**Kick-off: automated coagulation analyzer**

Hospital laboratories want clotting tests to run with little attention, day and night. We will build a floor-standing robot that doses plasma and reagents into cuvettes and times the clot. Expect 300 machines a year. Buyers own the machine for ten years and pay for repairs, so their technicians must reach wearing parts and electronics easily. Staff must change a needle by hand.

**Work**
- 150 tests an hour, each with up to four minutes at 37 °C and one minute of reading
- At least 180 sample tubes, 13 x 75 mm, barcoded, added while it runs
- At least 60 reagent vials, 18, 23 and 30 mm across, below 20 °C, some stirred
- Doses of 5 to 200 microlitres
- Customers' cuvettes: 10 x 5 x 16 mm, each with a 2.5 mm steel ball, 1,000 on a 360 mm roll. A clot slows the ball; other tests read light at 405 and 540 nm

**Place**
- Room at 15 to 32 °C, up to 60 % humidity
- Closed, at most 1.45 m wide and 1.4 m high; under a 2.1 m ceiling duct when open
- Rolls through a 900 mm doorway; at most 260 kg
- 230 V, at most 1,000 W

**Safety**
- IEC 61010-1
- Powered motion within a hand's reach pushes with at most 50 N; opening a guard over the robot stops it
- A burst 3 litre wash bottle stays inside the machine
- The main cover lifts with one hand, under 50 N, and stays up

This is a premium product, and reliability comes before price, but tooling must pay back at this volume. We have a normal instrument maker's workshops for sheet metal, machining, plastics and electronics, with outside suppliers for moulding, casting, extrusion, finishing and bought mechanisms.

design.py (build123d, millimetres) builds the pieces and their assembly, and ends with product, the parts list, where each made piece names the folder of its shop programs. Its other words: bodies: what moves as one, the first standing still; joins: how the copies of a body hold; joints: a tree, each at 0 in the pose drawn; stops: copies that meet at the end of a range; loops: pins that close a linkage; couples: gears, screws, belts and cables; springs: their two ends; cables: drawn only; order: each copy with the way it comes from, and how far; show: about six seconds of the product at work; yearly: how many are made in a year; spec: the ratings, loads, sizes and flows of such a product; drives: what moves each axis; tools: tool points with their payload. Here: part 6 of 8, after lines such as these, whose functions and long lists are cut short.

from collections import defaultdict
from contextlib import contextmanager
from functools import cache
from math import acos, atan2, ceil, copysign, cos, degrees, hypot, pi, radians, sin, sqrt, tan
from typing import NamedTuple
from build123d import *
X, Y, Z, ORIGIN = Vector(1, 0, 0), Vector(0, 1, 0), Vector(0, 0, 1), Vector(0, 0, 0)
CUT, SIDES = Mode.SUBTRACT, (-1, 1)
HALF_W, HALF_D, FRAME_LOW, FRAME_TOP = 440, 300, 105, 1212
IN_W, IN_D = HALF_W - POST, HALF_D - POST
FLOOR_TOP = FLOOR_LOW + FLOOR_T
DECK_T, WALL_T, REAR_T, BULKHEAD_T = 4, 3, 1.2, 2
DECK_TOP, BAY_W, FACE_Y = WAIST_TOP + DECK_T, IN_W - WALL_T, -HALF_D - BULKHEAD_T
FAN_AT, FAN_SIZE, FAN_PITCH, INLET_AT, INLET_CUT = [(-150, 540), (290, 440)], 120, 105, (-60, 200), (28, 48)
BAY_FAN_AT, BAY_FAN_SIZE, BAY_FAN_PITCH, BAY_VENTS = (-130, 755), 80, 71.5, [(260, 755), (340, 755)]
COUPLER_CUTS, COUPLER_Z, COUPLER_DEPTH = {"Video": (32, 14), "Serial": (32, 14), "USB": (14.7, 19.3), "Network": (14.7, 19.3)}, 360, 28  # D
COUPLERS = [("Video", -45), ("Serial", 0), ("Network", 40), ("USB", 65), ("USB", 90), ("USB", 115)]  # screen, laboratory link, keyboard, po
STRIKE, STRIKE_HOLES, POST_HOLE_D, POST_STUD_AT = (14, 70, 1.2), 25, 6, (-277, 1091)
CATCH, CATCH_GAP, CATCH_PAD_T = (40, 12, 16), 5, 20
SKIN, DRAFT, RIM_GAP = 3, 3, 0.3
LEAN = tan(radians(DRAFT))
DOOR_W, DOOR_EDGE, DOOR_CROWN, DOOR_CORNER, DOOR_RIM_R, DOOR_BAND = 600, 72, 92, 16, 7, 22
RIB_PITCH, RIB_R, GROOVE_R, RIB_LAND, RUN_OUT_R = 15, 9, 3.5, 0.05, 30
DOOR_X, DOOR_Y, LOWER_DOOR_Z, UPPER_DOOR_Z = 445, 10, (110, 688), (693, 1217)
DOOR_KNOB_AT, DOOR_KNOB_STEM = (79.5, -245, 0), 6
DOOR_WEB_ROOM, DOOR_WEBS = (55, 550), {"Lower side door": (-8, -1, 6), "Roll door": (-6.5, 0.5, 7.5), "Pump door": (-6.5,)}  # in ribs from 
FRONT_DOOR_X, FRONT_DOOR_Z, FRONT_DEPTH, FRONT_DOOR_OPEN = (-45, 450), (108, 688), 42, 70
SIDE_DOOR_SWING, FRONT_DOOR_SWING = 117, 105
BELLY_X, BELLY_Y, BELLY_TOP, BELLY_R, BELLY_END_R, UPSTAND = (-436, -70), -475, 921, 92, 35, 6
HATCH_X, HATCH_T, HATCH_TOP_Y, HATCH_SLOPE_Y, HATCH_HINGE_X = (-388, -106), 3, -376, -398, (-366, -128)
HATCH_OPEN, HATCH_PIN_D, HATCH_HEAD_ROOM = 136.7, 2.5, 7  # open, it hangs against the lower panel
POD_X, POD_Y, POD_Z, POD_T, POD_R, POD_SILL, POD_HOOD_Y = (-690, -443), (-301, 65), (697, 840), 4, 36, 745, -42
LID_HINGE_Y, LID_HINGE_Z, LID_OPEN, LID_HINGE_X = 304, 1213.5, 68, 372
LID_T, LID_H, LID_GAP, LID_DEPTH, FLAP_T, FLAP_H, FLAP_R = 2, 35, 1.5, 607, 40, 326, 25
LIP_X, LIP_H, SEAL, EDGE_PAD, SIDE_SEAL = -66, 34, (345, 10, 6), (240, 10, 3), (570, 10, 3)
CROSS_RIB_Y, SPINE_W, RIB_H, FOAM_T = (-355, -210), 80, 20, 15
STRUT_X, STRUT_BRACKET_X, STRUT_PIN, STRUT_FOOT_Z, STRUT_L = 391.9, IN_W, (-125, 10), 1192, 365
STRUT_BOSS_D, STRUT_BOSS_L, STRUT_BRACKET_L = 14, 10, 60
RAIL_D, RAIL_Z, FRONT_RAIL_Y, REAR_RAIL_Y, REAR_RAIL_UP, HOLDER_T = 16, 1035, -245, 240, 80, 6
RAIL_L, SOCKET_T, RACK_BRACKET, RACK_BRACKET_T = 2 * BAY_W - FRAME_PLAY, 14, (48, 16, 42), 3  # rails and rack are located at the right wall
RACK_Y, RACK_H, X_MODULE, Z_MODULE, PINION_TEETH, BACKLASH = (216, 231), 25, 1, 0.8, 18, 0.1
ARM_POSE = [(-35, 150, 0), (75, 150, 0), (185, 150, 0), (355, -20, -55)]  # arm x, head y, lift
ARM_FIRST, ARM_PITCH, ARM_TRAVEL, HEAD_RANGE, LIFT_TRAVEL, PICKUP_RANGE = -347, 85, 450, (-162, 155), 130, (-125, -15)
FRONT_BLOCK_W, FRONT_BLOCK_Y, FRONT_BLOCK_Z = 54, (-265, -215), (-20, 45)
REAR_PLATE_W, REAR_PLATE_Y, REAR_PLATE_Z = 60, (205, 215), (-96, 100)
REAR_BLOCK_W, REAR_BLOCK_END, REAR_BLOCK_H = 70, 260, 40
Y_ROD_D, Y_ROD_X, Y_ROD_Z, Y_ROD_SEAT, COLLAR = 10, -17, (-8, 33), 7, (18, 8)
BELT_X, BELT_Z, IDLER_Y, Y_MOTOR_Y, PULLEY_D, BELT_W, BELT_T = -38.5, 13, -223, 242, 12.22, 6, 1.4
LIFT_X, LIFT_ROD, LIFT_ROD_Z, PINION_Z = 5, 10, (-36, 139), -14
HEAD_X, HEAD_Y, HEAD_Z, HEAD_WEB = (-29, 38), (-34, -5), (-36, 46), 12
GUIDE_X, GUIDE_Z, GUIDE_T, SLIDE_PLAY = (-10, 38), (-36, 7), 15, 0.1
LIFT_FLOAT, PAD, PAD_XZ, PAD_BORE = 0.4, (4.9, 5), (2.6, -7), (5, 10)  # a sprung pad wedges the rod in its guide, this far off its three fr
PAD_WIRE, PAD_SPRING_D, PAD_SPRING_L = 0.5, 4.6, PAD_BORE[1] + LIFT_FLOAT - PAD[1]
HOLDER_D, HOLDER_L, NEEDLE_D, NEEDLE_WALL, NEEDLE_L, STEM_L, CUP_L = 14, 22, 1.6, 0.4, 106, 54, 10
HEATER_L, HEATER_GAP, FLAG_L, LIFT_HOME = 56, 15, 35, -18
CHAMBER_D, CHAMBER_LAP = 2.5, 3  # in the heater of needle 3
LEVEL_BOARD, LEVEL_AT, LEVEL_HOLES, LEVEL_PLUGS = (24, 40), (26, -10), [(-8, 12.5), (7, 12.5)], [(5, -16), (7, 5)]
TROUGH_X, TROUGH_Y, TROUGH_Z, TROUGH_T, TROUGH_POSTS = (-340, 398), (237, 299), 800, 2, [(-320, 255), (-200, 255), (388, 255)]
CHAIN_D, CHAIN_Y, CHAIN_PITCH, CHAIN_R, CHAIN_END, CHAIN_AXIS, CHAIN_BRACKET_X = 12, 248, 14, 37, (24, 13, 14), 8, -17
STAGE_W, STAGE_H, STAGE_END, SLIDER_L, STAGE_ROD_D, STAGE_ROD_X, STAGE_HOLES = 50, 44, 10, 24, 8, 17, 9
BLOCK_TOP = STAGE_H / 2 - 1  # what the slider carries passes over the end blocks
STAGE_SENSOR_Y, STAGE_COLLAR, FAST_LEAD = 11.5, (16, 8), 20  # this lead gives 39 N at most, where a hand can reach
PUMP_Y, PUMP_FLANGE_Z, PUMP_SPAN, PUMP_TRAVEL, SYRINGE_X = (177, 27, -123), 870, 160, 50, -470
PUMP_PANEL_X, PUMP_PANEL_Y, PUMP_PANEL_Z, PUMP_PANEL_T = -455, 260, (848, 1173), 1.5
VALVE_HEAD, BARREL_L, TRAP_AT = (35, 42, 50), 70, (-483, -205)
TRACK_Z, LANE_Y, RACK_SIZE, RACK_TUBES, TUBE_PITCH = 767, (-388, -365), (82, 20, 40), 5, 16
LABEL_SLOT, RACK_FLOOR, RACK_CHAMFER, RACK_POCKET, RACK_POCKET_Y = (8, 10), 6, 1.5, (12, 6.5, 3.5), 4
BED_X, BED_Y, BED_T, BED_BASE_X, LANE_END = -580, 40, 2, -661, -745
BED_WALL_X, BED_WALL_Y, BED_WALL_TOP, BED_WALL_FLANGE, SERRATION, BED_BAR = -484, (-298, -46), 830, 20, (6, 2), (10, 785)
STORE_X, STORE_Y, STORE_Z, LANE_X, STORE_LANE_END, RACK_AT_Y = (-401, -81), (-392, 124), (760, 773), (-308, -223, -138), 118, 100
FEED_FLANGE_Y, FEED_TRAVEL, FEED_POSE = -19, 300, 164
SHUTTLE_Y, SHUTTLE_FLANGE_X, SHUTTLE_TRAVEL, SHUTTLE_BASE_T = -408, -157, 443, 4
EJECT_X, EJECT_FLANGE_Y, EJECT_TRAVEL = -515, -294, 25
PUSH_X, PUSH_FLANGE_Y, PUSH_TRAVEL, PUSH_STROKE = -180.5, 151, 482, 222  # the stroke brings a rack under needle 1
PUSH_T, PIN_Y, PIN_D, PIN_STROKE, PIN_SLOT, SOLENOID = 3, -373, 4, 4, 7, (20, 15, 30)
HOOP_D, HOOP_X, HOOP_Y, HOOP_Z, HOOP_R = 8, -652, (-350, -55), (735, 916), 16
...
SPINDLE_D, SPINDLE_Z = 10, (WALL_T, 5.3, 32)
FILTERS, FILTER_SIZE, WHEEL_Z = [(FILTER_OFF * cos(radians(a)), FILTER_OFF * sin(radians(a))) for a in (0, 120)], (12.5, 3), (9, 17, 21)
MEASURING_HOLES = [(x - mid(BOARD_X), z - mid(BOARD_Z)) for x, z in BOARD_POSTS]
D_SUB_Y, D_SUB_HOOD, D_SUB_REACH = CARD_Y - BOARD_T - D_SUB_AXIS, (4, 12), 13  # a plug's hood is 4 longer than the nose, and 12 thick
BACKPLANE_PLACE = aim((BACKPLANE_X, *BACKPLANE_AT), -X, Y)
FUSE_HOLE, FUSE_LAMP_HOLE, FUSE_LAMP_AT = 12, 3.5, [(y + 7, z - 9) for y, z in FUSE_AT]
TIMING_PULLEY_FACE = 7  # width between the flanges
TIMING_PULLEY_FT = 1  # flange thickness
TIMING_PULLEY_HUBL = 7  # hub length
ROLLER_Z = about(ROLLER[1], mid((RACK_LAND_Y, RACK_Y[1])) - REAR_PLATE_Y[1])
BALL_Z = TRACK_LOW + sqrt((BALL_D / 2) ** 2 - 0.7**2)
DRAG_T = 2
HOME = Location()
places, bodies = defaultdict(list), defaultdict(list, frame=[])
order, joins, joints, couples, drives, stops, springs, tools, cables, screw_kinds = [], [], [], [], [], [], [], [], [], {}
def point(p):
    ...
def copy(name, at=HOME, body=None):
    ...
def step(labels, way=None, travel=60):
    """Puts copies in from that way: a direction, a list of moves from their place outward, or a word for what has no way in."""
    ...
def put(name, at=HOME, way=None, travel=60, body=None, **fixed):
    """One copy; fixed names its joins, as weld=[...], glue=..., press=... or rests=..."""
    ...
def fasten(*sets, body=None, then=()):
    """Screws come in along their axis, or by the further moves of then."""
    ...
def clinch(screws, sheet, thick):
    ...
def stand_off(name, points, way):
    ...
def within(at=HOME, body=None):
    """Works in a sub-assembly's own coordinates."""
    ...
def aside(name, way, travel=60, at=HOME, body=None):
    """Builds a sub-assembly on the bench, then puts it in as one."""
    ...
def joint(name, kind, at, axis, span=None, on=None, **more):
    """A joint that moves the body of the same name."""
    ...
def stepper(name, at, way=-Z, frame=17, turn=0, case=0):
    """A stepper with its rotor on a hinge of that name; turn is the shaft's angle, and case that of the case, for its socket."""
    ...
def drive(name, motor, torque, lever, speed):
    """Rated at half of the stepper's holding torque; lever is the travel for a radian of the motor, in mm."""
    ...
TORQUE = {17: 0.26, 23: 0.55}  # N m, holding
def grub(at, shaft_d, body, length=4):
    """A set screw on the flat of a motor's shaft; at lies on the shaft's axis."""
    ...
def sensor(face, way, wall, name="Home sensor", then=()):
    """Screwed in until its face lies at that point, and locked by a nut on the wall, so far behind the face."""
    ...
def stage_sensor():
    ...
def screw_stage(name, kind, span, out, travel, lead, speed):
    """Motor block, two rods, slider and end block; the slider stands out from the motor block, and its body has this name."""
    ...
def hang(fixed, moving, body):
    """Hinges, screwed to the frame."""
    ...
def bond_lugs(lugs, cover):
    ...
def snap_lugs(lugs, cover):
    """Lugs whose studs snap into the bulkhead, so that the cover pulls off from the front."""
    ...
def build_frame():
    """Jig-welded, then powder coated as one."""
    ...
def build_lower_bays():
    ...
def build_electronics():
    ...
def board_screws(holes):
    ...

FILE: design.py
def build_deck():
    with aside("deck", [Z * 5, Y * 700]):
        deck = put("Deck")
        with aside("store pusher", Z, at=PUSH_AT):
            screw_stage("store pusher", "Store", PUSH_TRAVEL + SLIDER_L, PUSH_TRAVEL, PUSH_TRAVEL, FAST_LEAD, 100)
            stage_sensor()
        with aside("drawer drive", Z, at=DRAWER_DRIVE_AT):
            screw_stage("drawer", "Drawer", DRAWER_TRAVEL + SLIDER_L, DRAWER_TRAVEL, DRAWER_TRAVEL, FAST_LEAD, 100)
            stage_sensor()
        fasten(PUSH_SCREWS, DRAWER_DRIVE_SCREWS)
        put("Pin chain end", PIN_CHAIN_FOOT_AT, Z)
        fasten(CHAIN_SCREWS.moved(PIN_CHAIN_FOOT_AT))
        stand_off("Standoff M3x10", DRAWER_POSTS, Z)
        put("Drawer chain end", DRAWER_CHAIN_FOOT_AT, Z)
        put("Drawer switch", DRAWER_SWITCH_AT, Z)
        fasten(CHAIN_SCREWS.moved(DRAWER_CHAIN_FOOT_AT), DRAWER_SWITCH_SCREWS)
        with within(OPTICS_PLACE):
            build_optics()
    fasten(DECK_SCREWS, then=[Z * 150])
    for x, y in DECK_WAYS:
        put("Deck grommet", aim((x, y, DECK_TOP), -Z), Z, 20, snap=deck)
    with within(Pos(*PHOTOMETER_AT, DECK_TOP + 8)):
        stand_off("Standoff M3x8", [(u, v, -8) for u, v in PHOTOMETER_HOLES], Z)
        with aside("photometer", Z):
            put("Photometry board")
            hood = put("Detector hood", way=Z)
            fasten(HOOD_SCREWS)
            for u in PHOTODIODE_X:
                put("Fibre end", Pos(u, 0, BOARD_T + HOOD_ROOM[1]), Z, 20, glue=hood)
        fasten(board_screws(PHOTOMETER_HOLES))


def build_optics():
    w, _, h = OPTICS_BOX
    with aside("lamp house", Z):
        house = put("Lamp house")
        motor = stepper("filter wheel", FILTER_AT, case=-90)
        fasten(FILTER_SCREWS)
        with aside("filter wheel", [X * 18, Z * 90], at=FILTER_AT, body="filter wheel"):
            wheel = put("Filter wheel")
            for name, (x, y) in zip(("Filter 405", "Filter 540"), FILTERS):
                put(name, Pos(x, y, WHEEL_Z[2] - FILTER_SIZE[1]), Z, 10, glue=wheel)
        grub(FILTER_AT * Pos(0, 0, 13), NEMA17_SHAFT[0], "filter wheel")
        with aside("lamp", X, at=aim((w / 2, FILTER_OFF, h / 2), X)):
            barrel = put("Lens barrel", press=house)
            put("Condenser", Pos(0, 0, LENS[1] - LENS_BARREL[1]), -Z, 10, glue=barrel)
            put("Halogen lamp", Pos(0, 0, LENS_FLANGE[1]), Z, 30)
        put("Fibre ferrule", aim((2 - w / 2, FILTER_OFF, h / 2), -X), -X, glue=house)
        put("Lamp house lid", way=Z)
        fasten(OPTICS_LID_SCREWS)
    fasten(OPTICS_SCREWS)
    drives.append({"joint": "filter wheel", "by": list(motor), "rated": TORQUE[17] / 2, "peak": 0.2, "speed": 720})


def build_walls():
    put("Door switch", DOOR_SWITCH_AT, Y)
    fasten(DOOR_SWITCH_SCREWS)
    left = put("Left wall", way=[X * 10, Y * 650])
    fasten(WALL_SCREWS[-1])
    for y, z in LEFT_WALL_WAYS:
        put("Grommet", aim((-IN_W, y, z), X), -X, 20, snap=left)
    right = put("Right wall", way=[X * -10, Y * 650])
    fasten(WALL_SCREWS[1])
    put("Grommet", aim((IN_W, *AIRWAY_WAY), -X), X, 20, snap=right)


def build_pumps():
    for k, (at, screws) in enumerate(zip(PUMP_AT, PUMP_SCREWS), 1):
        name = f"syringe {k}"
        with aside(name, -X, at=at):
            screw_stage(name, "Pump", PUMP_SPAN, PUMP_TRAVEL, PUMP_TRAVEL, 2, 20)
            with aside(f"{name} valve", Y):
                put("Valve head")
                put("Syringe barrel", Pos(0, SYRINGE_UP, VALVE_LOW), -Z)
                put("Tube fitting", Pos(0, SYRINGE_UP, VALVE_LOW + VALVE_HEAD[2]), Z, 10)
                put("Wash valve", aim((VALVE_HEAD[1] / 2, SYRINGE_UP, VALVE_PORT_Z), X), X, 10)
                put("Pressure sensor", aim((0, BLOCK_TOP, GAUGE_PORT_Z), -Y), -Y, 12)
            fasten(VALVE_SCREWS)
            with within(slider_at(HOME, PUMP_TRAVEL), name):
                with aside(f"{name} plunger", -Z, 130):
                    put("Plunger arm")
                    put("Plunger", Pos(0, SYRINGE_UP, 6), Z, 12)
                fasten(PLUNGER_SCREWS)
            stage_sensor()
        fasten(screws)
    put("Air valves", AIR_VALVE_AT, -X)
    fasten(AIR_VALVE_SCREWS)


def build_pump_panel():
    stand_off("Standoff M3x50", [(-IN_W, y, z) for y, z in PUMP_PANEL_POSTS + LINE_FILTER_POSTS], -X)
    panel = put("Pump panel", way=-X)
    for y, z in PUMP_PANEL_WAYS:
        put("Tube grommet", aim((PUMP_PANEL_X - PUMP_PANEL_T, y, z), X), -X, 20, snap=panel)
    fasten(PUMP_PANEL_SCREWS)
    for at in LINE_FILTER_AT:
        put("Line filter", at, -X)
        fasten(LINE_FILTER_SCREWS.moved(at))
    trap = [copy(name, Pos(*TRAP_AT, PUMP_PANEL_Z[0] + PUMP_PANEL_T)) for name in ("Vacuum trap", "Trap cap")]
    step(trap, -X)
    joins.append([trap[0], panel, "rests"])


def build_loader():
    with aside("rack bed", [Z * 6, X * -80]):
        put("Bed base")
        with aside("rack feed", Z, at=FEED_AT):
            screw_stage("rack feed", "Feed", FEED_TRAVEL + SLIDER_L, FEED_POSE, FEED_TRAVEL, FAST_LEAD, 100)
            stage_sensor()
        fasten(FEED_SCREWS)
        with within(FEED_SLIDER, "rack feed"):
            put("Dog blade", way=Y)
            fasten(BLADE_SCREWS)
        with aside("rack ejector", Z, at=EJECT_AT):
            screw_stage("rack ejector", "Eject", EJECT_TRAVEL + SLIDER_L, EJECT_TRAVEL, EJECT_TRAVEL, FAST_LEAD, 100)
            stage_sensor()
        fasten(EJECT_SCREWS)
        put("Bed skirt", way=Z)
        fasten(SKIRT_SCREWS)
        step([copy("Hoop socket", Pos(HOOP_X, y, DECK_TOP)) for y in HOOP_Y], Z)
        fasten(SOCKET_SCREWS)
    fasten(BED_BASE_SCREWS, then=[Z * 80])
    with aside("bed wall", [Z * 100, X * -200]):
        wall = put("Bed wall")
        put("Bed bar", aim((BED_WALL_X - BED_BAR[0] / 2, BED_WALL_Y[0], BED_BAR[1]), Y), -X, weld=wall)
    fasten(BED_WALL_SCREWS, then=[Z * 130])
    with aside("rack shuttle", [Z * 5, Y * -200]):
        put("Shuttle base")
        with aside("rack shuttle stage", Z, at=SHUTTLE_AT):
            screw_stage("rack shuttle", "Shuttle", SHUTTLE_TRAVEL + SLIDER_L, SHUTTLE_TRAVEL, SHUTTLE_TRAVEL, FAST_LEAD, 100)
            stage_sensor()
        fasten(SHUTTLE_SCREWS)
        put("Hatch switch", HATCH_SWITCH_AT, -Y)
        fasten(HATCH_SWITCH_SCREWS)
    fasten(SHUTTLE_BASE_SCREWS)
    with within(body="rack ejector"):
        put("Eject finger", way=Z)
        fasten(EJECT_FINGER_SCREWS)
    with aside("push plate", Z, body="store pusher"):
        put("Push plate")
        for k, at in enumerate(SOLENOID_AT, 1):
            pin = f"store pin {k}"
            solenoid = copy("Pin solenoid", at), copy("Store pin", at, pin)
            step(solenoid, -Z, 30)
            fasten(SOLENOID_SCREWS.moved(at))
            joint(pin, "slide", at.position, Z, (0, PIN_STROKE))
            drives.append({"joint": pin, "by": list(solenoid), "rated": 0.5, "peak": 1, "speed": 100})
        put("Pin chain end", PIN_CHAIN_HEAD_AT, -Z)
        fasten(CHAIN_SCREWS.moved(PIN_CHAIN_HEAD_AT))
    fasten(PUSH_PLATE_SCREWS, body="store pusher")
    stand_off("Standoff M4x50", [(x, y, DECK_TOP) for x, y in STORE_POSTS], Z)
    store = put("Rack store", way=[Z * 8, Y * 720])
    fasten(STORE_SCREWS)
    with aside("bed", [Z * 60, X * -300]):
        bed = put("Rack bed")
        for x, y in [*BED_POSTS, LANE_POST]:
            put("Bed post", Pos(x, y, DECK_TOP), -Z, weld=bed)
        sensor(RACK_SENSOR_AT, -Z, RACK_SENSOR_AT.Z - TRACK_Z + BED_T, "Light sensor")
    fasten(BED_SCREWS)
    with within(FEED_SLIDER, "rack feed"):
        put("Feed dog", way=Y)
        fasten(FEED_DOG_SCREWS)
    with within(body="rack shuttle"):
        stand_off("Standoff M4x20", FORK_POSTS, Z)
        put("Shuttle finger", way=Z)
        fasten(FINGER_SCREWS)
    for x in LANE_X:
        with aside(f"rack at {x:.0f}", Z, 500, Pos(x, RACK_AT_Y, TRACK_Z)):
            rack = put("Sample rack")
            for u in TUBE_X:
                put("Sample tube", Pos(u, 0, RACK_FLOOR), Z, rests=rack)
        joins.append([rack, store, "rests"])
    return bed

def build_drawer():
    out = Pos(0, -DRAWER_TRAVEL, 0)
    step([copy("Runner bracket", at) for at in RUNNER_BRACKET_AT.values()], [Z * 8, Y * -650])
    fasten(RUNNER_FOOT_SCREWS)
    for s in SIDES:
        at = Pos(RUNNER_X[s], RUNNER_FRONT, RUNNER_Z) * Rot(0, 90 - 90 * s, 0)
        step([copy("Outer runner", at), copy("Inner runner", out * at, "drawer")], -Y, 600)
        fasten(RUNNER_OUT_SCREWS[s])
    with within(out, "drawer"):
        with aside("drawer tub", Z, 120):
            tub = put("Drawer tub")
            clinch(DRAWER_LINK_SCREWS, tub, DRAWER_T)
            put("Drawer face", way=-Y, weld=tub)
            back = put("Drawer back", way=Y, weld=tub)
            put("Drawer magnet", aim((DRAWER_SWITCH_XY[0], DRAWER_Y[1] + DRAWER_T, DRAWER_FLOOR + 6), Y), Y, 20, glue=back)
            put("Drawer chain end", DRAWER_CHAIN_HEAD_AT, Z)
            fasten(CHAIN_SCREWS.moved(DRAWER_CHAIN_HEAD_AT))
            put("Drawer link", way=X)
            fasten(DRAWER_LINK_SCREWS)
        fasten(*RUNNER_IN_SCREWS.values())
        fasten(DRAWER_SLIDER_SCREWS)
        with aside("drawer front", -Y):
            bond_lugs(DRAWER_LUGS, put("Drawer front"))
        fasten(lug_screws(DRAWER_LUGS))
        with aside("vial block", Z, 120):
            vials = put("Vial block")
            stand_off("Insulating post M4x50", [(x, y, DRAWER_Z[1] - VIAL_BLOCK_H) for x, y in VIAL_POSTS], -Z)
            under = Pos(DRAWER_MID, VIAL_Y, DRAWER_Z[1] - VIAL_BLOCK_H)
            plate = put("Cold plate", under, -Z, glue=vials)
            put("Thermistor", aim((*VIAL_PROBE_XY, DRAWER_Z[1] - VIAL_BLOCK_H + VIAL_PROBE_DEPTH), -Z), -Z, 30, glue=vials)
            for x, y in STIRRED:
                put("Stirrer", Pos(x, y, DRAWER_Z[1] - VIAL_BLOCK_H), -Z, 30, glue=vials)
            for way, span in ((-X, VIAL_BLOCK_X), (X, VIAL_BLOCK_X), (-Y, VIAL_BLOCK_Y), (Y, VIAL_BLOCK_Y)):
                put("Side foam", aim(under.position + way * size(span) / 2 + Z * VIAL_BLOCK_H / 2, way), way, 10, glue=vials)
            put("Block foam", way=-Z, travel=70, glue=vials)
            put("Plate foam", under, -Z, 60, glue=plate)
        fasten(VIAL_POST_SCREWS)
        put("Drawer top", way=[Z * 2, Y * 4, Z * 80])
        fasten(DRAWER_TOP_SCREWS)
        for name, wells in (("Wide vial", MIDDLE_WELLS[4::8]), ("Reagent vial", SMALL_WELLS[5::10])):
            for x, y in wells:
                put(name, Pos(x, y, DRAWER_Z[1] - VIAL_DEPTH), Z, rests=vials)


def load_cuvette(at, holder):
    cuvette = put("Cuvette", Pos(at), Z, 20, rests=holder)
    put("Cuvette ball", Pos(at) * Pos(0, 0, BALL_Z), Z, 20, rests=cuvette)


def build_work_deck():
    y = mid(BLOCK_Y)
    stand_off("Standoff M4x70", [(x, y, DECK_TOP) for x, y in TOP_DECK_POSTS], Z)
    stand_off("Insulating post M4x50", [(x, y, DECK_TOP) for x, y in BLOCK_POSTS], Z)
    with aside("top deck", [Z * 300, X * -12, Z * 200]):
        deck = put("Top deck")
        put("Lead grommet", aim((ROLL_LEAD_X, ROLL_LEAD_Y, TOP_DECK_Z[1]), -Z), Z, 20, snap=deck)
        for at in WELL_AT:
            put("Rinse well", at, Z, 20)
            fasten(WELL_SCREWS.moved(at))
        put("Waste chute", Pos(*CHUTE_AT, TOP_DECK_Z[1] + 6), Z, 130, glue=deck)
    fasten(TOP_DECK_SCREWS)
    with aside("airway", X, 520):
        put("Airway")
        shuttle = put("Cuvette shuttle", Pos(STATION_X, AIRWAY_Y, AIRWAY_FLOOR), Z, body="cuvette shuttle")
        put("Stripper", way=Z)
        fasten(STRIPPER_SCREWS)
        put("Stripper wedge", way=Z)
        fasten(WEDGE_SCREWS)
    fasten(AIRWAY_SCREWS)
    for s, end in zip(SIDES, AIRWAY_X):
        put("Jet fitting", aim((end, AIRWAY_Y, AIRWAY_LOW + 10), X * s), X * s, 10)
    for at in [*SHUTTLE_SENSOR_AT, CUVETTE_SENSOR_AT]:
        sensor(at, Y, AIRWAY_SPAN[1] - at.Y, "Light sensor", [X * -45, Z * 100] if at.X == STATION_X else ())
    with within(body="cuvette shuttle"):
        load_cuvette((STATION_X, AIRWAY_Y, AIRWAY_FLOOR + SHUTTLE_SIZE[2]), shuttle)
    joint("cuvette shuttle", "slide", (STATION_X, AIRWAY_Y, AIRWAY_LOW + 10), X, (0, STRIP_X - STATION_X), holds_by="load")
    with aside("measuring block", Z, 500):
        core = put("Measuring block")
        for x in CHANNEL_X:
            for s in SIDES:
                put("Drive coil", aim((x + s * COIL_OFF, y, POLE_Z), Z, -X * s), Z, 20, glue=core)
                with aside(f"cheek {len(places['Channel cheek']) + 1}", Z, 20, Pos(x, y + s * POCKET[1] / 2, 0) * Rot(0, 0, 90 - 90 * s)):
                    cheek = put("Channel cheek", glue=core)
                    for name, z in (("Ball pickup", SENSE_Z), ("Fibre end", BEAM_Z)):
                        put(name, aim((0, CHEEK_L, z), -Y), Y, 20, glue=cheek)
        for heater, probe in zip(HEATER_X, THERMISTOR_X):
            put("Block heater", Pos(heater, y, BLOCK_Z[0] - HEATER_MAT[2]), -Z, glue=core)
            put("Thermistor", aim((probe, BLOCK_Y[1], THERMISTOR_Z), -Y), Y, 30, glue=core)
        put("Block cooler", way=-Y, glue=core)
    fasten(BLOCK_SCREWS)
    for x, y in [(CHANNEL_X[0], y), INCUBATOR[0], INCUBATOR[5]]:
        load_cuvette((x, y, BLOCK_Z[1]), core)
    stand_off("Standoff M3x8", [(x, BOARD_SEAT_Y, z) for x, z in BOARD_POSTS], -Y)
    with within(aim((mid(BOARD_X), BOARD_SEAT_Y - 8, mid(BOARD_Z)), -Y)):
        put("Measuring board", way=Y, travel=500)
        fasten(board_screws(MEASURING_HOLES))
    with aside("reader", -Y):
        put("Reader bracket")
        put("Barcode reader", SCANNER_AT[0], Y)
        fasten(SCANNER_SCREWS[0])
        with aside("reader panel", -Y):
            panel = put("Reader panel")
            put("Reader window", way=Y, glue=panel)
            bond_lugs(READER_LUGS, panel)
        fasten(lug_screws(READER_LUGS))
    fasten(READER_FOOT_SCREWS)


def build_cuvette_feed():
    motor = stepper("roll feed", SPROCKET_AT, [Z * -120, Y * 500], case=90)
    fasten(SPROCKET_SCREWS)
    sprocket = put("Feed sprocket", SPROCKET_AT, X, body="roll feed")
    grub(SPROCKET_AT * Pos(0, 0, 18), NEMA17_SHAFT[0], "roll feed", 8)
    hubs = {"Cuvette roll": ROLL_AT, "Take-up reel": REEL_AT}
    step([copy("Spindle", aim((BAY_W, *at), X)) for at in hubs.values()], X)
    fasten(SPINDLE_SCREWS)
    for name, at in hubs.items():
        wheel = put(name, aim((BAY_W, *at), X), X, body=name.lower())
        drag = {"holds_by": [put("Drag washer", aim((BAY_W + SPINDLE_Z[2] - DRAG_T, *at), X), X, 12), wheel]} if at == ROLL_AT else {}
        put("Reel knob", aim((BAY_W + SPINDLE_Z[2], *at), X), X, 12)
        joint(name.lower(), "hinge", (STRIP_X, *at), X, **drag)
    along = Vector(0, REEL_AT[0] - AIRWAY_Y, REEL_AT[1] - SPROCKET_Z)
    band = put("Reel belt", aim((BAY_W + mid(BELT_GROOVE), AIRWAY_Y, SPROCKET_Z), X, along), "wound")
    couples.append({"follows": "take-up reel", "drive": "roll feed", "between": [wheel, sprocket], "belt": band})
    drives.append({"joint": "roll feed", "by": list(motor), "rated": TORQUE[17] / 2, "peak": 0.2, "speed": 90})


def build_head(n, lift):
    """Slides on the arm's two rods and carries the lift."""
    head, rod, rotor = f"head {n}", f"lift {n}", f"lift {n} motor"
    frame = put("Head")
    for z in Y_ROD_Z:
        bush = put("Head bush", aim((Y_ROD_X, HEAD_Y[0], z), Y), -Y, 35, glue=frame)  # retaining compound, as on all ball bushes
    turn = degrees(lift / (Z_MODULE * PINION_TEETH / 2))
    with aside(f"{rotor} unit", -Y):
        motor = stepper(rotor, Z_MOTOR_AT, None, turn=turn)
        gear = put("Lift pinion", Z_MOTOR_AT * Rot(0, 0, turn), Y, 30, rotor)
        grub(Z_MOTOR_AT * Rot(0, 0, turn) * Pos(0, 0, SET_SCREW_Z), NEMA17_SHAFT[0], rotor)
    fasten(Z_MOTOR_SCREWS)
    spring_seat = PAD_AT - Y * PAD_BORE[1]
    spring = put("Pad spring", aim(spring_seat, Y), Y, 15)
    put("Guide pad", aim(PAD_AT + Y * LIFT_FLOAT, Y), Y, 10)
    springs.append({"copy": spring, "from": [head, point(spring_seat)], "to": [head, point(spring_seat + Y * PAD_SPRING_L)]})
    axis = Pos(LIFT_X, LIFT_FLOAT, lift)
    with aside(rod, Y, at=axis, body=rod):
        rack = put("Lift rod", Pos(0, 0, LIFT_ROD_Z[0]))
        cap = put("Lift cap", Pos(0, 0, LIFT_ROD_Z[1]), Z, 10)
        with within(Pos(0, 0, LIFT_ROD_Z[0])):
            put("Sensor target", aim(Z_TARGET_AT, -Y), Y, 10, glue=rack)
            holder, tip, reach = build_needle(n) if n < len(ARM_POSE) else build_pickup()
            tools.append({"on": tip, "at": point((0, 0, -reach)), "payload_kg": 0.01})
    guide = put("Lift guide", way=Y)
    fasten(GUIDE_SCREWS)
    sensor(Z_SENSOR_AT, Y, HEAD_Y[1] + GUIDE_T - Z_SENSOR_AT.Y)
    if n < len(ARM_POSE):
        stand_off("Standoff M3x8", LEVEL_POSTS, Z)
        put("Level board", LEVEL_PLACE, Z)
        fasten(board_screws(LEVEL_HOLES).moved(LEVEL_PLACE))
    put("Home flag", aim(FLAG_AT, Y), Y, 10)
    clamp = put("Belt clamp", way=-X)
    fasten(CLAMP_SCREWS)
    # The whole stroke is used only over a tube, a vial or a well; elsewhere the controller stops short of the deck.
    joint(rod, "slide", (LIFT_X, 0, PINION_Z), Z, [v - lift for v in ((-LIFT_TRAVEL, 0) if n < len(ARM_POSE) else PICKUP_RANGE)])
    couples.append({"follows": rotor, "drive": rod, "ratio": degrees(2 / (Z_MODULE * PINION_TEETH)), "between": [gear, rack]})
    drive(rod, motor, TORQUE[17], Z_MODULE * PINION_TEETH / 2, 300)
    if n < len(ARM_POSE):
        stops.extend([{"joint": rod, "at": 0, "between": [holder, guide]}, {"joint": rod, "at": -LIFT_TRAVEL, "between": [cap, frame]}])
    return bush, clamp


def build_needle(n):
    holder = put("Needle holder", way=-Z, travel=12)
    with aside(f"needle {n}", -Z, 12):
        nut = put("Needle nut", aim((0, 0, -HOLDER_L), -Z))
        needle = put("Needle end" if n == 3 else "Needle", Pos(0, 0, NEEDLE_TOP), -Z, 30, crimp=nut)
        if n == 3:
            chamber = put("Needle chamber", Pos(0, 0, NEEDLE_TOP - NEEDLE_END_L + CHAMBER_LAP), -Z, 10, braze=needle)
            needle = put("Needle end", Pos(0, 0, NEEDLE_TOP - NEEDLE_END_L - HEATER_L), -Z, 10, braze=chamber)
            put("Needle heater", Pos(0, 0, -HOLDER_L - HEATER_GAP - HEATER_L), -Z, 110, glue=chamber)
    return holder, needle, NEEDLE_L - NEEDLE_TOP


def build_pickup():
    stem = put("Pickup stem", way=-Z, travel=12)
    with aside("pickup", -Z, 10, Pos(0, 0, -STEM_L)):
        head = put("Pickup head")
        put("Air fitting", Pos(9, 0, 0), Z, 10)
        put("Set screw M3x4", aim((PICKUP_HEAD[0] / 2 + 0.5, 0, -19), X), X, 10, glue=head)  # sealed in to plug the cross drilling
        cup = put("Suction cup", aim((0, 0, -PICKUP_HEAD[2]), -Z), -Z, 10)
    return stem, cup, STEM_L + PICKUP_HEAD[2] + CUP_L


def head_stop(face, s):
    """A set collar on the upper head rod."""
    collar = put("Collar", aim((Y_ROD_X, face, Y_ROD_Z[1]), Y * s, Z), -Y, 450)
    put("Set screw M3x4", Pos(Y_ROD_X, face + s * COLLAR[1] / 2, Y_ROD_Z[1] + Y_ROD_D / 2 + 4), Z, 10)
    return collar


def arm_range(n):
    return [ARM_FIRST + (n - 1) * ARM_PITCH + v - ARM_POSE[n - 1][0] for v in (0, ARM_TRAVEL)]


def build_arm(n, x, y, lift):
    arm, head = f"arm {n}", f"head {n}"
    plate = put("Rear plate")
    put("Sensor target", aim(X_TARGET_AT, -Y), Y, 10, glue=plate)
    if n == len(ARM_POSE):  # meets the right wall, as the first arm's end buffer meets the left one
        put("Buffer", aim((REAR_PLATE_W / 2, mid(REAR_PLATE_Y), 0), X), X, 10, glue=plate)
    with within(ROLLER_AT):
        step([copy("Roller stud"), copy("Roller", Pos(0, 0, ROLLER_Z[0]), f"{arm} roller")], Z, 12)
        joint(f"{arm} roller", "hinge", Z * mid(ROLLER_Z), Z)
    put("Junction box", way=Y)
    fasten(JUNCTION_SCREWS)
    step([copy("Head rod", aim((Y_ROD_X, Y_ROD_SPAN[1], z), -Y)) for z in Y_ROD_Z], -Y, 10)
    fasten(Y_ROD_SCREWS)
    with aside(f"{arm} rear block", Y):
        block_copy = put("Rear block")
        put("Long rail bush", aim((-REAR_BLOCK_W / 2, REAR_RAIL_Y, REAR_RAIL_UP), X), X, 75, glue=block_copy)
        put("Buffer" if n > 1 else "End buffer", aim((-REAR_BLOCK_W / 2, REAR_PLATE_Y[1] + 5, REAR_RAIL_UP + 15), -X), -X, 10, glue=block_copy)
    fasten(REAR_BLOCK_SCREWS)
    turn = degrees(x / (X_MODULE * PINION_TEETH / 2)) + 90
    with aside(f"{arm} motor unit", -Y):
        x_motor = stepper(f"{arm} motor", X_MOTOR_AT, None, 23, turn, 180)
        gear = put("Arm pinion", X_MOTOR_AT * Rot(0, 0, turn), Y, 30, f"{arm} motor")
        grub(X_MOTOR_AT * Rot(0, 0, turn) * Pos(0, 0, SET_SCREW_Z), NEMA23_SHAFT[0], f"{arm} motor")
    fasten(X_MOTOR_SCREWS)
    with aside(f"{head} motor unit", -X):
        put("Head motor plate")
        y_motor = stepper(f"{head} motor", Y_MOTOR_AT, case=90)
        fasten(Y_MOTOR_SCREWS)
        hub = aim((BELT_X - TIMING_PULLEY_HUBL - TIMING_PULLEY_FT - TIMING_PULLEY_FACE / 2, Y_MOTOR_Y, BELT_Z), X)
        pulley = copy("Pulley", hub, f"{head} motor")
        step([pulley, copy("Pulley screws", hub, f"{head} motor")], -X, 30)
    fasten(Y_PLATE_SCREWS)
    sensor(Y_SENSOR_AT, Y, REAR_PLATE_Y[1] - Y_SENSOR_AT.Y)
    rear_stop = head_stop(HEAD_RANGE[1] + HEAD_Y[1], 1)
    with aside(head, -Y, 450, Pos(0, y, 0), head):
        bush, clamp = build_head(n, lift)
    front_stop = head_stop(HEAD_RANGE[0] + HEAD_Y[0], -1)
    stops.extend({"joint": head, "at": end - y, "between": [bush, collar]} for end, collar in zip(HEAD_RANGE, (front_stop, rear_stop)))
    with aside(f"{arm} front block", -Y):
        front = put("Front block")
        put("Rail bush", aim((-18.5, FRONT_RAIL_Y, 0), X), X, 50, glue=front)
        idler_at = aim((-FRONT_BLOCK_W / 2, IDLER_Y, BELT_Z), -X)
        idler = put("Idler", idler_at, -X, body=f"{head} idler")
        put("Idler screw", idler_at, -X, 30)
    for s, z in zip(SIDES, Y_ROD_Z):
        put("Set screw M3x4", aim((Y_ROD_X, ROD_GRIP_Y, z + s * (Y_ROD_D / 2 + 4)), Z * s), Z * s, 10)
    band = put("Head belt", aim((BELT_X, Y_MOTOR_Y, BELT_Z), -X, -Y), "wound")
    step([copy("Set screw M3x4", aim((BELT_X, y + mid(HEAD_Y) + v, BELT_RUN - BELT_T - 4), -Z), head) for v in BELT_GRIPS], -Z, 10)
    aside_first = {f"arm {k}": arm_range(k)[k > n] for k in [*range(1, n), *range(len(ARM_POSE), n, -1)]}  # the arms share their rails
    joint(arm, "slide", (0, REAR_RAIL_Y, REAR_RAIL_UP), X, arm_range(n), "frame", after=aside_first)
    joint(head, "slide", (Y_ROD_X, y + mid(HEAD_Y), Y_ROD_Z[0]), Y, [v - y for v in HEAD_RANGE])
    joint(f"{head} idler", "hinge", (BELT_X, IDLER_Y, BELT_Z), -X)
    couples.append({"follows": f"{arm} motor", "drive": arm, "ratio": degrees(2 / (X_MODULE * PINION_TEETH)), "between": [gear, "Arm rack-1"]})
    couples.append({"follows": f"{arm} roller", "drive": arm, "between": [f"Roller-{n}", "Arm rack-1"], "friction": True})
    couples.append({"follows": f"{head} motor", "drive": head, "ratio": -360 / 40, "between": [pulley, clamp], "belt": band})
    couples.append({"follows": f"{head} idler", "drive": f"{head} motor", "between": [idler, pulley], "belt": band})
    drive(arm, x_motor, TORQUE[23], X_MODULE * PINION_TEETH / 2, 600)
    drive(head, y_motor, TORQUE[17], 40 / 2 / pi, 500)


def build_gantry():
    put("Rack bracket", way=X)
    fasten(RACK_SCREWS[-1])
    put("Arm rack", way=Z, travel=350)
    fasten(RACK_SCREWS[1], RACK_FOOT_SCREWS)
    for at in X_SENSOR_AT:
        sensor(at, Y, RACK_Y[1] - at.Y)
    with aside("gantry", Z, 400):
        put("Rail", aim((BAY_W - RAIL_L - 0.2, *HOLDER_AT[1]), X))
        for n, (x, y, lift) in enumerate(ARM_POSE, 1):
            with aside(f"arm {n}", X, 500, Pos(x, 0, RAIL_Z), f"arm {n}"):
                build_arm(n, x, y, lift)
        put("Rail", aim((BAY_W - RAIL_L - 0.2, *HOLDER_AT[0]), X), X, 850)
        for y, z in HOLDER_AT:
            put("Rail socket", aim((-BAY_W, y, z), X, Z), -X, 20)
            at = aim((BAY_W, y, z), -X, Z * copysign(1, -y))
            put("Rail holder", at, X, 20)
            put("Set screw M3x4", at * aim((0, RAIL_D / 2 + 4, HOLDER_T / 2), Y), Plane(at).y_dir, 10)
    fasten(*HOLDER_SCREWS.values())


def build_chains():
    stand_off("Standoff M4x90", [(x, y, DECK_TOP) for x, y in TROUGH_POSTS], Z)
    with aside("trough", [Z * 2, Y * 100]):
        put("Cable trough")
        for at in CHAIN_FOOT_AT:
            put("Chain end", at, Z)
            fasten(CHAIN_SCREWS.moved(at))
    fasten(TROUGH_SCREWS)
    for n, ((x, _, _), at) in enumerate(zip(ARM_POSE, CHAIN_HEAD_AT), 1):
        with within(Pos(x, 0, RAIL_Z), f"arm {n}"):
            with aside(f"arm {n} chain", Y, 100):
                put("Chain bracket")
                put("Chain end", at, -Z)
                fasten(CHAIN_SCREWS.moved(at))
            fasten(CHAIN_BRACKET_SCREWS)


def build_front_covers(bed):
    put("Mirror", MIRROR_AT, Plane(MIRROR_AT).z_dir, glue="Bulkhead-1")
    put("Tube reader", SCANNER_AT[1], -Y)
    fasten(SCANNER_SCREWS[1])
    with aside("lower panel", -Y):
        panel = put("Lower panel")
        snap_lugs(PANEL_LUGS, panel)
    with aside("loader housing", -Y, 220):
        housing = put("Loader housing")
        bond_lugs(HOUSING_LUGS, housing)
        snap_lugs(CHIN_LUGS, housing)
        put("Nose back", way=Y, glue=housing)
        with aside("hatch", -Y, 120, body="hatch"):
            hatch = put("Hatch")
            put("Hatch window", way=-Y, glue=hatch)
            put("Hatch grip", HATCH_GRIP_AT, Z, glue=hatch)
            put("Hatch magnet", aim((HATCH_SWITCH_AT.position.X, BELLY_Y, HATCH_SWITCH_AT.position.Z), Y), Y, glue=hatch)
        for at in HATCH_HINGE_AT:
            pair = copy("Hatch knuckle", at), copy("Hatch leaf", at, "hatch")
            step(pair, SLOPE_OUT, 20)
            fasten(KNUCKLE_SCREWS.moved(at))
            fasten(HATCH_LEAF_SCREWS.moved(at), body="hatch")
        joint("hatch", "hinge", HATCH_PIN + X * mid(HATCH_X), X, (0, HATCH_OPEN), holds_by=list(pair))
        stops.append({"joint": "hatch", "at": HATCH_OPEN, "between": [hatch, panel]})
    fasten(lug_screws(HOUSING_LUGS))
    put("Lane tab", way=-X, glue=bed)
    with aside("bed cover", -X, 300):
        cover = put("Bed cover")
        put("Bed end", way=Y, glue=cover)
        for x, y, z in POD_SCREWS.points:
            put("Cover spacer", Pos(x, y, z + POD_T), Z, 20, glue=cover)
    fasten(POD_SCREWS)

def build_doors():
    """Each door swings by hand and is held shut by its magnet."""
    for (s, zs), at in SIDE_DOORS.items():
        upper = zs == UPPER_DOOR_Z
        name = f"{'upper' if upper else 'lower'} {'left' if s < 0 else 'right'} door"
        with within(at):
            hang(door_leaves(zs, False), door_leaves(zs, True), name)
            with aside(name, X, 250, body=name):
                kind = ("Pump door" if s < 0 else "Roll door") if upper else "Lower side door"
                door = put(kind)
                for k in DOOR_WEBS[kind]:
                    put("Door web", Pos(0, 0, k * RIB_PITCH), -X, 100, glue=door)
                strikes = [mid(zs) - plate.position.Z for plate in STRIKE_AT[:2] if s < 0 and not upper]
                for z in strikes or [50 - size(zs) / 2]:
                    out = STRIKE[2] * bool(strikes)
                    put("Door catch", aim((out - CATCH_GAP, SKIN - DOOR_W / 2 + out * LEAN, z), X, Z), -X, glue=door)
                if not upper:
                    put("Door knob", aim(DOOR_KNOB_AT, X), X, glue=door)
                if upper and s < 0:
                    put("Door inset", way=-X, glue=door)
                    inside = aim((0, SKIN * hypot(1, LEAN) - DOOR_W / 2, mid(zs) - DOOR_SWITCH_AT.position.Z), X + Y * LEAN, -Z)
                    pad = put("Catch pad", inside, -X, glue=door)
                    put("Door magnet", inside * aim((0, CATCH_PAD_T, 6), Y), -X, glue=pad)
            fasten(*[leaf_screws(leaf, SKIN) for leaf in door_leaves(zs, True)], body=name)
            joint(name, "hinge", DOOR_PIN, Z, (0, SIDE_DOOR_SWING), holds_by="hand")
    hang(FRONT_FIXED, [FRONT_DOOR_AT * leaf for leaf in FRONT_MOVING], "front door")
    with within(FRONT_DOOR_AT, "front door"):
        with aside("front door", -Y):
            door = put("Front door")
            beside = SKIN + CATCH_PAD_T * hypot(1, LEAN) + STRIKE[2] * LEAN
            catch = aim((FRONT_DOOR_X[0] + beside, -HALF_D - STRIKE[2], STRIKE_AT[2].position.Z), -Y, Z)
            pad = put("Catch pad", catch * Pos(0, 0, CATCH_GAP) * Rot(DRAFT, 0, 0), X, glue=door)
            put("Door catch", catch, Y, glue=pad)
        fasten(*[leaf_screws(leaf, SKIN) for leaf in FRONT_MOVING])
    joint("front door", "hinge", FRONT_PINS[0], Z, (-FRONT_DOOR_OPEN, FRONT_DOOR_SWING - FRONT_DOOR_OPEN), holds_by="hand")
    put("Guard hoop", Pos(HOOP_X, 0, 0), Z, body="guard hoop")
    joint("guard hoop", "slide", (HOOP_X, HOOP_Y[0], HOOP_Z[0]), Z, (0, 500), loose=True)


def build_rear():
    put("Bay wall", way=X)
    fasten(BAY_WALL_SCREWS)
    with aside("upper rear panel", Y):
        put("Upper rear panel")
        put("Bay fan", aim((BAY_FAN_AT[0], HALF_D, BAY_FAN_AT[1]), -Y), -Y)
        fasten(BAY_FAN_SCREWS)
    with aside("lower rear panel", Y):
        panel = put("Lower rear panel")
        step([copy("Fan", aim((x, HALF_D, z), -Y)) for x, z in FAN_AT], -Y)
        fasten(FAN_SCREWS)
        put("Mains inlet", aim((INLET_AT[0], HALF_D + REAR_T, INLET_AT[1]), Y), Y, snap=panel)
        for kind, x in COUPLERS:
            put(f"{kind} coupler", aim((x, HALF_D + REAR_T, COUPLER_Z), Y), Y, snap=panel)
    fasten(*REAR_SCREWS)


def build_lid():
    put("Lid switch", LID_SWITCH_AT, Y)
    fasten(LID_SWITCH_SCREWS)
    hang(LID_FIXED, [LID_AT * leaf for leaf in LID_MOVING], "lid")
    with within(LID_AT, "lid"):
        with aside("lid", -Y):
            top = put("Lid top")
            put("Hinge bar", way=-Z, weld=top)
            cross = put("Cross rib", way=-Z, weld=top)
            spine = put("Spine rib", way=-Z, weld=[top, cross])
            for s in SIDES:
                bracket = put("Strut bracket", Pos(s * STRUT_BRACKET_X, STRUT_PIN[0], 0) * Rot(0, 0, 90 - 90 * s), -Z, weld=top)
                put("Lid boss", aim((s * STRUT_BRACKET_X, *STRUT_PIN), -X * s), [X * -15 * s, Z * -60], weld=bracket)
            front = put("Lid front", way=-Y, weld=top)
            for s in SIDES:
                put("Lid cheek", Pos(s * (HALF_W - LID_T / 2), 0, 0), X * s, weld=front)
            put("Lid window", way=[Y * 10, Z * -10, Y * 60], glue=front)
            for s in SIDES:
                put("Front lid pad", Pos(s * (LID_IN + SPINE_W / 2 - 2) / 2, 0, 0), -Z, glue=top)
            put("Rear lid pad", way=-Z, glue=top)
            put("Lid seal", Pos(-245, FLAP_Y + 20, FLAP_LOW), -Z, glue=front)
            put("Lid edge pad", Pos(318, LID_Y[0] - LID_T, FLAP_LOW - LIP_H + EDGE_PAD[1] / 2) * Rot(-90, 0, 0), -Y, glue=front)
            for s in SIDES:
                put("Lid side seal", aim((s * LID_IN, mid(LID_Y), SIDE_SEAL[1] / 2 - 1), X * s), -Z, glue=top)
            put("Lid magnet", Pos(0, -IN_D + 6 - LID_HINGE_Y, LID_UNDER - RIB_H - 10), -Z, glue=spine)
        fasten(*LID_HINGE_SCREWS)
    along = (STRUT_FOOT - STRUT_TOP).normalized()
    for name, s in STRUTS.items():
        strut = aim((s * STRUT_X, STRUT_TOP.Y, STRUT_TOP.Z), X, along)
        pair = copy("Strut tube", strut, f"{name} tube"), copy("Strut rod", strut, f"{name} rod")
        way_in = [X * -40 * s, Y * -40, Z * 40, Y * -700]
        step(pair, way_in)
        for eye, body in ((STRUT_TOP, "lid"), (STRUT_FOOT, "frame")):
            put("Strut pin", aim((s * (IN_W - STRUT_BOSS_L), eye.Y, eye.Z), -X * s), way_in, body=body)
    # The struts hold the 7 kg lid from about 17 degrees up, and either alone holds it when fully open.
    joint("lid", "hinge", (0, LID_HINGE_Y, LID_HINGE_Z), X, (0, LID_OPEN), holds_by=list(pair))
    for name, s in STRUTS.items():
        joint(f"{name} tube", "hinge", (s * STRUT_X, STRUT_TOP.Y, STRUT_TOP.Z), X, on="lid")
        joint(f"{name} rod", "slide", (s * STRUT_X, STRUT_FOOT.Y, STRUT_FOOT.Z), along, (-130, 0), f"{name} tube")


build_frame()
build_lower_bays()
build_deck()
build_walls()
build_pumps()
rack_bed = build_loader()
build_front_covers(rack_bed)
build_electronics()
build_drawer()
build_work_deck()
build_gantry()
build_chains()
build_pump_panel()
build_cuvette_feed()
build_rear()
build_doors()
build_lid()

# ---------------------------------------------------------------- cables and tubes
#
# Rails
#   230 V, 5 A    fused and switched inlet -> power supply, computer; earth lead -> stud on the floor
#   24 V, 31 A    power supply -> terminal strip -> the twelve fuses -> backplane, chiller
#   24 V drives   terminal strip -> contactor -> two 4 A fuses -> axis cards 5 and 6; and on through the arms' contactor
#                 -> four 4 A fuses -> axis cards 1 to 4
#   24 V leads    live without the contactors, and fused again where they leave a board: 1 A on each axis card, 1 A for
#                 valves, store pins and the interlock, 4 A for pumps and fans, 4 A for the measuring board, and on it
#                 1 A for the coils, 2.5 A for the heaters and 0
#   12 V, 1 A     converter on the control card -> halogen lamp
#   5 V, 0.5 A    a converter on each board; the barcode readers take theirs from the computer
# Drivers and inputs; a stepper driver bears 2 A, and the boards share an RS-485 bus
#   axis cards 1 to 4   arm, head and lift motors, head and lift sensors, level board and needle heater by the arm's
#                       trunk, chain and junction box; the arm's sensor by its own lead from the rack; the fourth
#                       lead of cards 1 to 3 reaches that arm's syringe, its home sensor and its pressure sensor, and
#                       that of card 4 both level probes; card 4's heater output feeds the coil of the arms' contactor
#                       through the drawer switch, so the arms, which park first, are dead while the drawer is out
#   axis card 5         rack feed, rack shuttle, store pusher and drawer with their home sensors; the lane's light sensor;
#                       the chiller's alarm contact on its thermistor input
#   axis card 6         roll feed, filter wheel and rack ejector with its home sensor; the three light sensors of the
#                       airway; the leak sensor; the vial block's thermistor; the drain pump on its heater output
#   control card        wash and air valves, store pins, wash and vacuum pumps, fans and stirrers, lamp, sounder, RS-232
#                       to the computer; the first contactor's coil lies in series with the switches of lid, hatch and
#                       pump door, so opening any of them cuts all drives
#   computer            screen, keyboard, pointer, printer and the laboratory's link plug into the lower rear panel
#   level boards        one on each needle's head; it sends the needle's capacitance as a frequency
#   measuring board     eight drive coils, eight ball pickups, two heaters and thermistors
# The axes have no brakes or encoders. Each counts its steps from its home sensor; the roll feed counts from the cuvette
# sensor, and the filter wheel from the dark reading.
# The tray loads and unloads in turn: the dog feeds new racks forward, or stands back while the ejector lines up finished ones.
# The drain pump runs with every wash and draws 2.5 ml/s from each well, twice the inflow; a needle that senses liquid in
# its basin, a wet leak sensor, a warm vial block or the chiller's contact stops the run and sounds the alarm.
# Mains stays in the lower bay, behind screwed panels. The floor carries the earth stud, and is screwed into bare threads
# of the welded frame.

LEAD, MAINS, EARTH, SIGNAL, TUBING, FIBRE = "black rubber", "grey plastic", "#9fb52a plastic", "#b9b23a plastic", "#e8e8e4 plastic", "#d8782a plastic"
CHAIN, COOLANT = "#232325 plastic", "#4d7fc4 plastic"


def to(**coordinates):
    return coordinates


def leg(start, *moves, on="frame"):
    """A stretch that is tied to one body; each move gives the coordinates that change."""
    corners = [Vector(start)]
    for move in moves:
        corners.append(Vector([move.get(axis, v) for axis, v in zip("xyz", corners[-1])]))
    return on, [Vector(point(corner)) for corner in corners]


def cable(d, finish, *legs):
    """Corners are rounded to four diameters where there is room; between two legs the cable hangs free."""
    through = []
    for body, corners in legs:
        ways = [(b - a).normalized() for a, b in zip(corners, corners[1:])]
        spread = [0, *[tan(acos(min(a.dot(b), 1)) / 2) for a, b in zip(ways, ways[1:])], 0]
        room = [(b - a).length / (p + q or 1) for a, b, p, q in zip(corners, corners[1:], spread, spread[1:])]
        back = [s * min(4 * d, *room[max(k - 1, 0) : k + 1]) for k, s in enumerate(spread)]
        for k, way in enumerate(ways):
            ends = corners[k] + way * back[k], corners[k + 1] - way * back[k + 1]
            through += [[body, [round(v, 2) for v in end], [round(v, 4) for v in way]] for end in ends[: 1 + ((ends[1] - ends[0]).length > 0.5)]]
    cables.append({"d": d, "finish": finish, "through": through})


def spot(way, k):
    """The k-th of nine places in a grommet."""
    return way[0] + 7 * (k % 3 - 1), way[1] + 7 * (k // 3 - 1)


def half_turn(centre, start, ahead):
    """Moves round the loop of a chain, from centre + start to the opposite run; the loop bulges ahead."""
    corners = [centre + (start * cos(a) + ahead * start.length * sin(a)) / cos(pi / 12) for a in [pi * (k + 0.5) / 6 for k in range(6)]]
    return [to(x=p.X, y=p.Y, z=p.Z) for p in [*corners, centre - start]]


def socket(motor, turn, frame=17):
    """The floor of a stepper's socket."""
    side, length = (NEMA17_SIDE, NEMA17_L) if frame == 17 else (NEMA23_SIDE, NEMA23_L)
    return (motor * Rot(0, 0, turn) * Pos(0, 4 - side / 2, 6 - length)).position


def plug(card, poles, k=0):
    """Where the k-th lead leaves the hood of a card's plug."""
    row = (k + 2) // 4 * (-1) ** (k // 2)
    return Vector(CAGE_X + PLUG_PANEL_X[0] + D_SUB_REACH, SLOT_Y[card] + D_SUB_Y + 2.5 * (-1) ** k, CAGE_Z + D_SUBS[poles] + 4.5 * row)


def unit_top(name, u=0, v=0):
    (x, y), (_, _, h), _ = UNITS[name]
    return Vector(x + u, y + v, FLOOR_TOP + h)


BEHIND_CAGE, UNDER_PLUGS = -225, 510


def up_through(way, k, level, reach=BEHIND_CAGE):
    """Moves from behind the card cage to a place in a deck grommet, and up to that level."""
    x, y = spot(way, k)
    over_cage = [to(z=668 + k)] if way == TRUNK_WAY else []
    return to(x=reach), *over_cage, to(x=x, y=y), to(z=level)


def wire_supply():
    inlet, (strip_x, strip_y, strip_top) = Vector(INLET_AT[0], HALF_D + REAR_T - 30, INLET_AT[1]), unit_top("Terminal strip")
    supply = [unit_top("Power supply", s * UNITS["Power supply"][1][0] / 2) for s in SIDES]
    cable(7, MAINS, leg(inlet + Z * 16, to(y=225), to(y=170, z=245), to(y=supply[1].Y), to(x=supply[1].X)))
    cable(7, MAINS, leg(inlet, to(y=215), to(x=COMPUTER_X[1])))
    cable(3, EARTH, leg(inlet - Z * 16, to(y=252), to(z=FLOOR_TOP + NUT_H + 2), to(y=EARTH_AT[1] + EARTH_LUG[1])))
    cable(8, LEAD, leg(supply[0] - Z * 35, to(x=strip_x + 3), to(z=strip_top)))
    for column in {y for y, _ in FUSE_AT}:
        for k, z in enumerate(sorted(z for y, z in FUSE_AT if y == column)):
            cable(3, LEAD, leg((CAGE_X - CAGE_T + 26, column, z), to(x=strip_x - 22 + 7 * k), to(z=strip_top)))
    for fuse, lamp in zip(FUSE_AT, FUSE_LAMP_AT):
        cable(1, LEAD, leg((CAGE_X - CAGE_T + 12, *lamp), to(x=CAGE_X + 34), to(y=fuse[0] + 3, z=fuse[1] - 3), to(x=CAGE_X - CAGE_T + 26)))  # across the fuse
    contactor, feed, bus = unit_top("Contactor"), *[(CAGE_AT * BACKPLANE_PLACE * Pos(u, 0, BOARD_T)).position for u in BACKPLANE_TERMINALS]
    cable(8, LEAD, leg((strip_x - 9, strip_y, strip_top), to(z=320), to(x=contactor.X), to(y=contactor.Y - 10), to(z=contactor.Z)))
    second = contactor + ARM_CONTACTOR_AT.position
    cable(5, LEAD, leg(contactor + X * 20, to(z=contactor.Z + 30), to(y=second.Y), to(z=second.Z)))
    cable(8, LEAD, leg(second - X * 15, to(z=295), to(y=strip_y + 22), to(x=strip_x + 14), to(z=strip_top)))  # to the fuses of the arms' cards
    cable(8, LEAD, leg((strip_x - 20, strip_y, strip_top), to(z=345), to(x=-200), to(z=UNDER_PLUGS - 50), to(y=feed.Y), to(z=UNDER_PLUGS), to(x=-305), to(z=feed.Z), to(x=feed.X)))
    cable(5, LEAD, leg((strip_x - 20, strip_y + 10, strip_top), to(z=300), to(x=-22), to(y=165), to(x=150)))  # chiller
    x, y = spot(BLOCK_WAY, 1)
    cable(5, LEAD, leg(bus, to(x=-295), to(z=UNDER_PLUGS), to(x=-120), to(x=x, y=y, z=600), to(z=750), to(y=DECK_SLOT_Y, z=775), to(z=BOARD_Z[0])))


def wire_computer():
    for k, (_, x) in enumerate(COUPLERS):
        cable(5, MAINS, leg((x, HALF_D + REAR_T - COUPLER_DEPTH, COUPLER_Z), to(y=236 - 7 * k), to(x=COMPUTER_X[1])))


def through_chain(n, aside=0):
    """Moves along the trough and round the loop of an arm's chain, and the point on the arm where its upper run ends."""
    turn, y = ARM_FIRST + (n - 1) * ARM_PITCH + ARM_TRAVEL + CHAIN_BRACKET_X + CHAIN_END[0] / 2 + 2, CHAIN_PLANES[n - 1] + aside
    return half_turn(Vector(turn, y, mid(CHAIN_Z)), -Z * CHAIN_R, X), Vector(CHAIN_BRACKET_X + CHAIN_END[0] / 2, y, CHAIN_Z[1] - RAIL_Z)
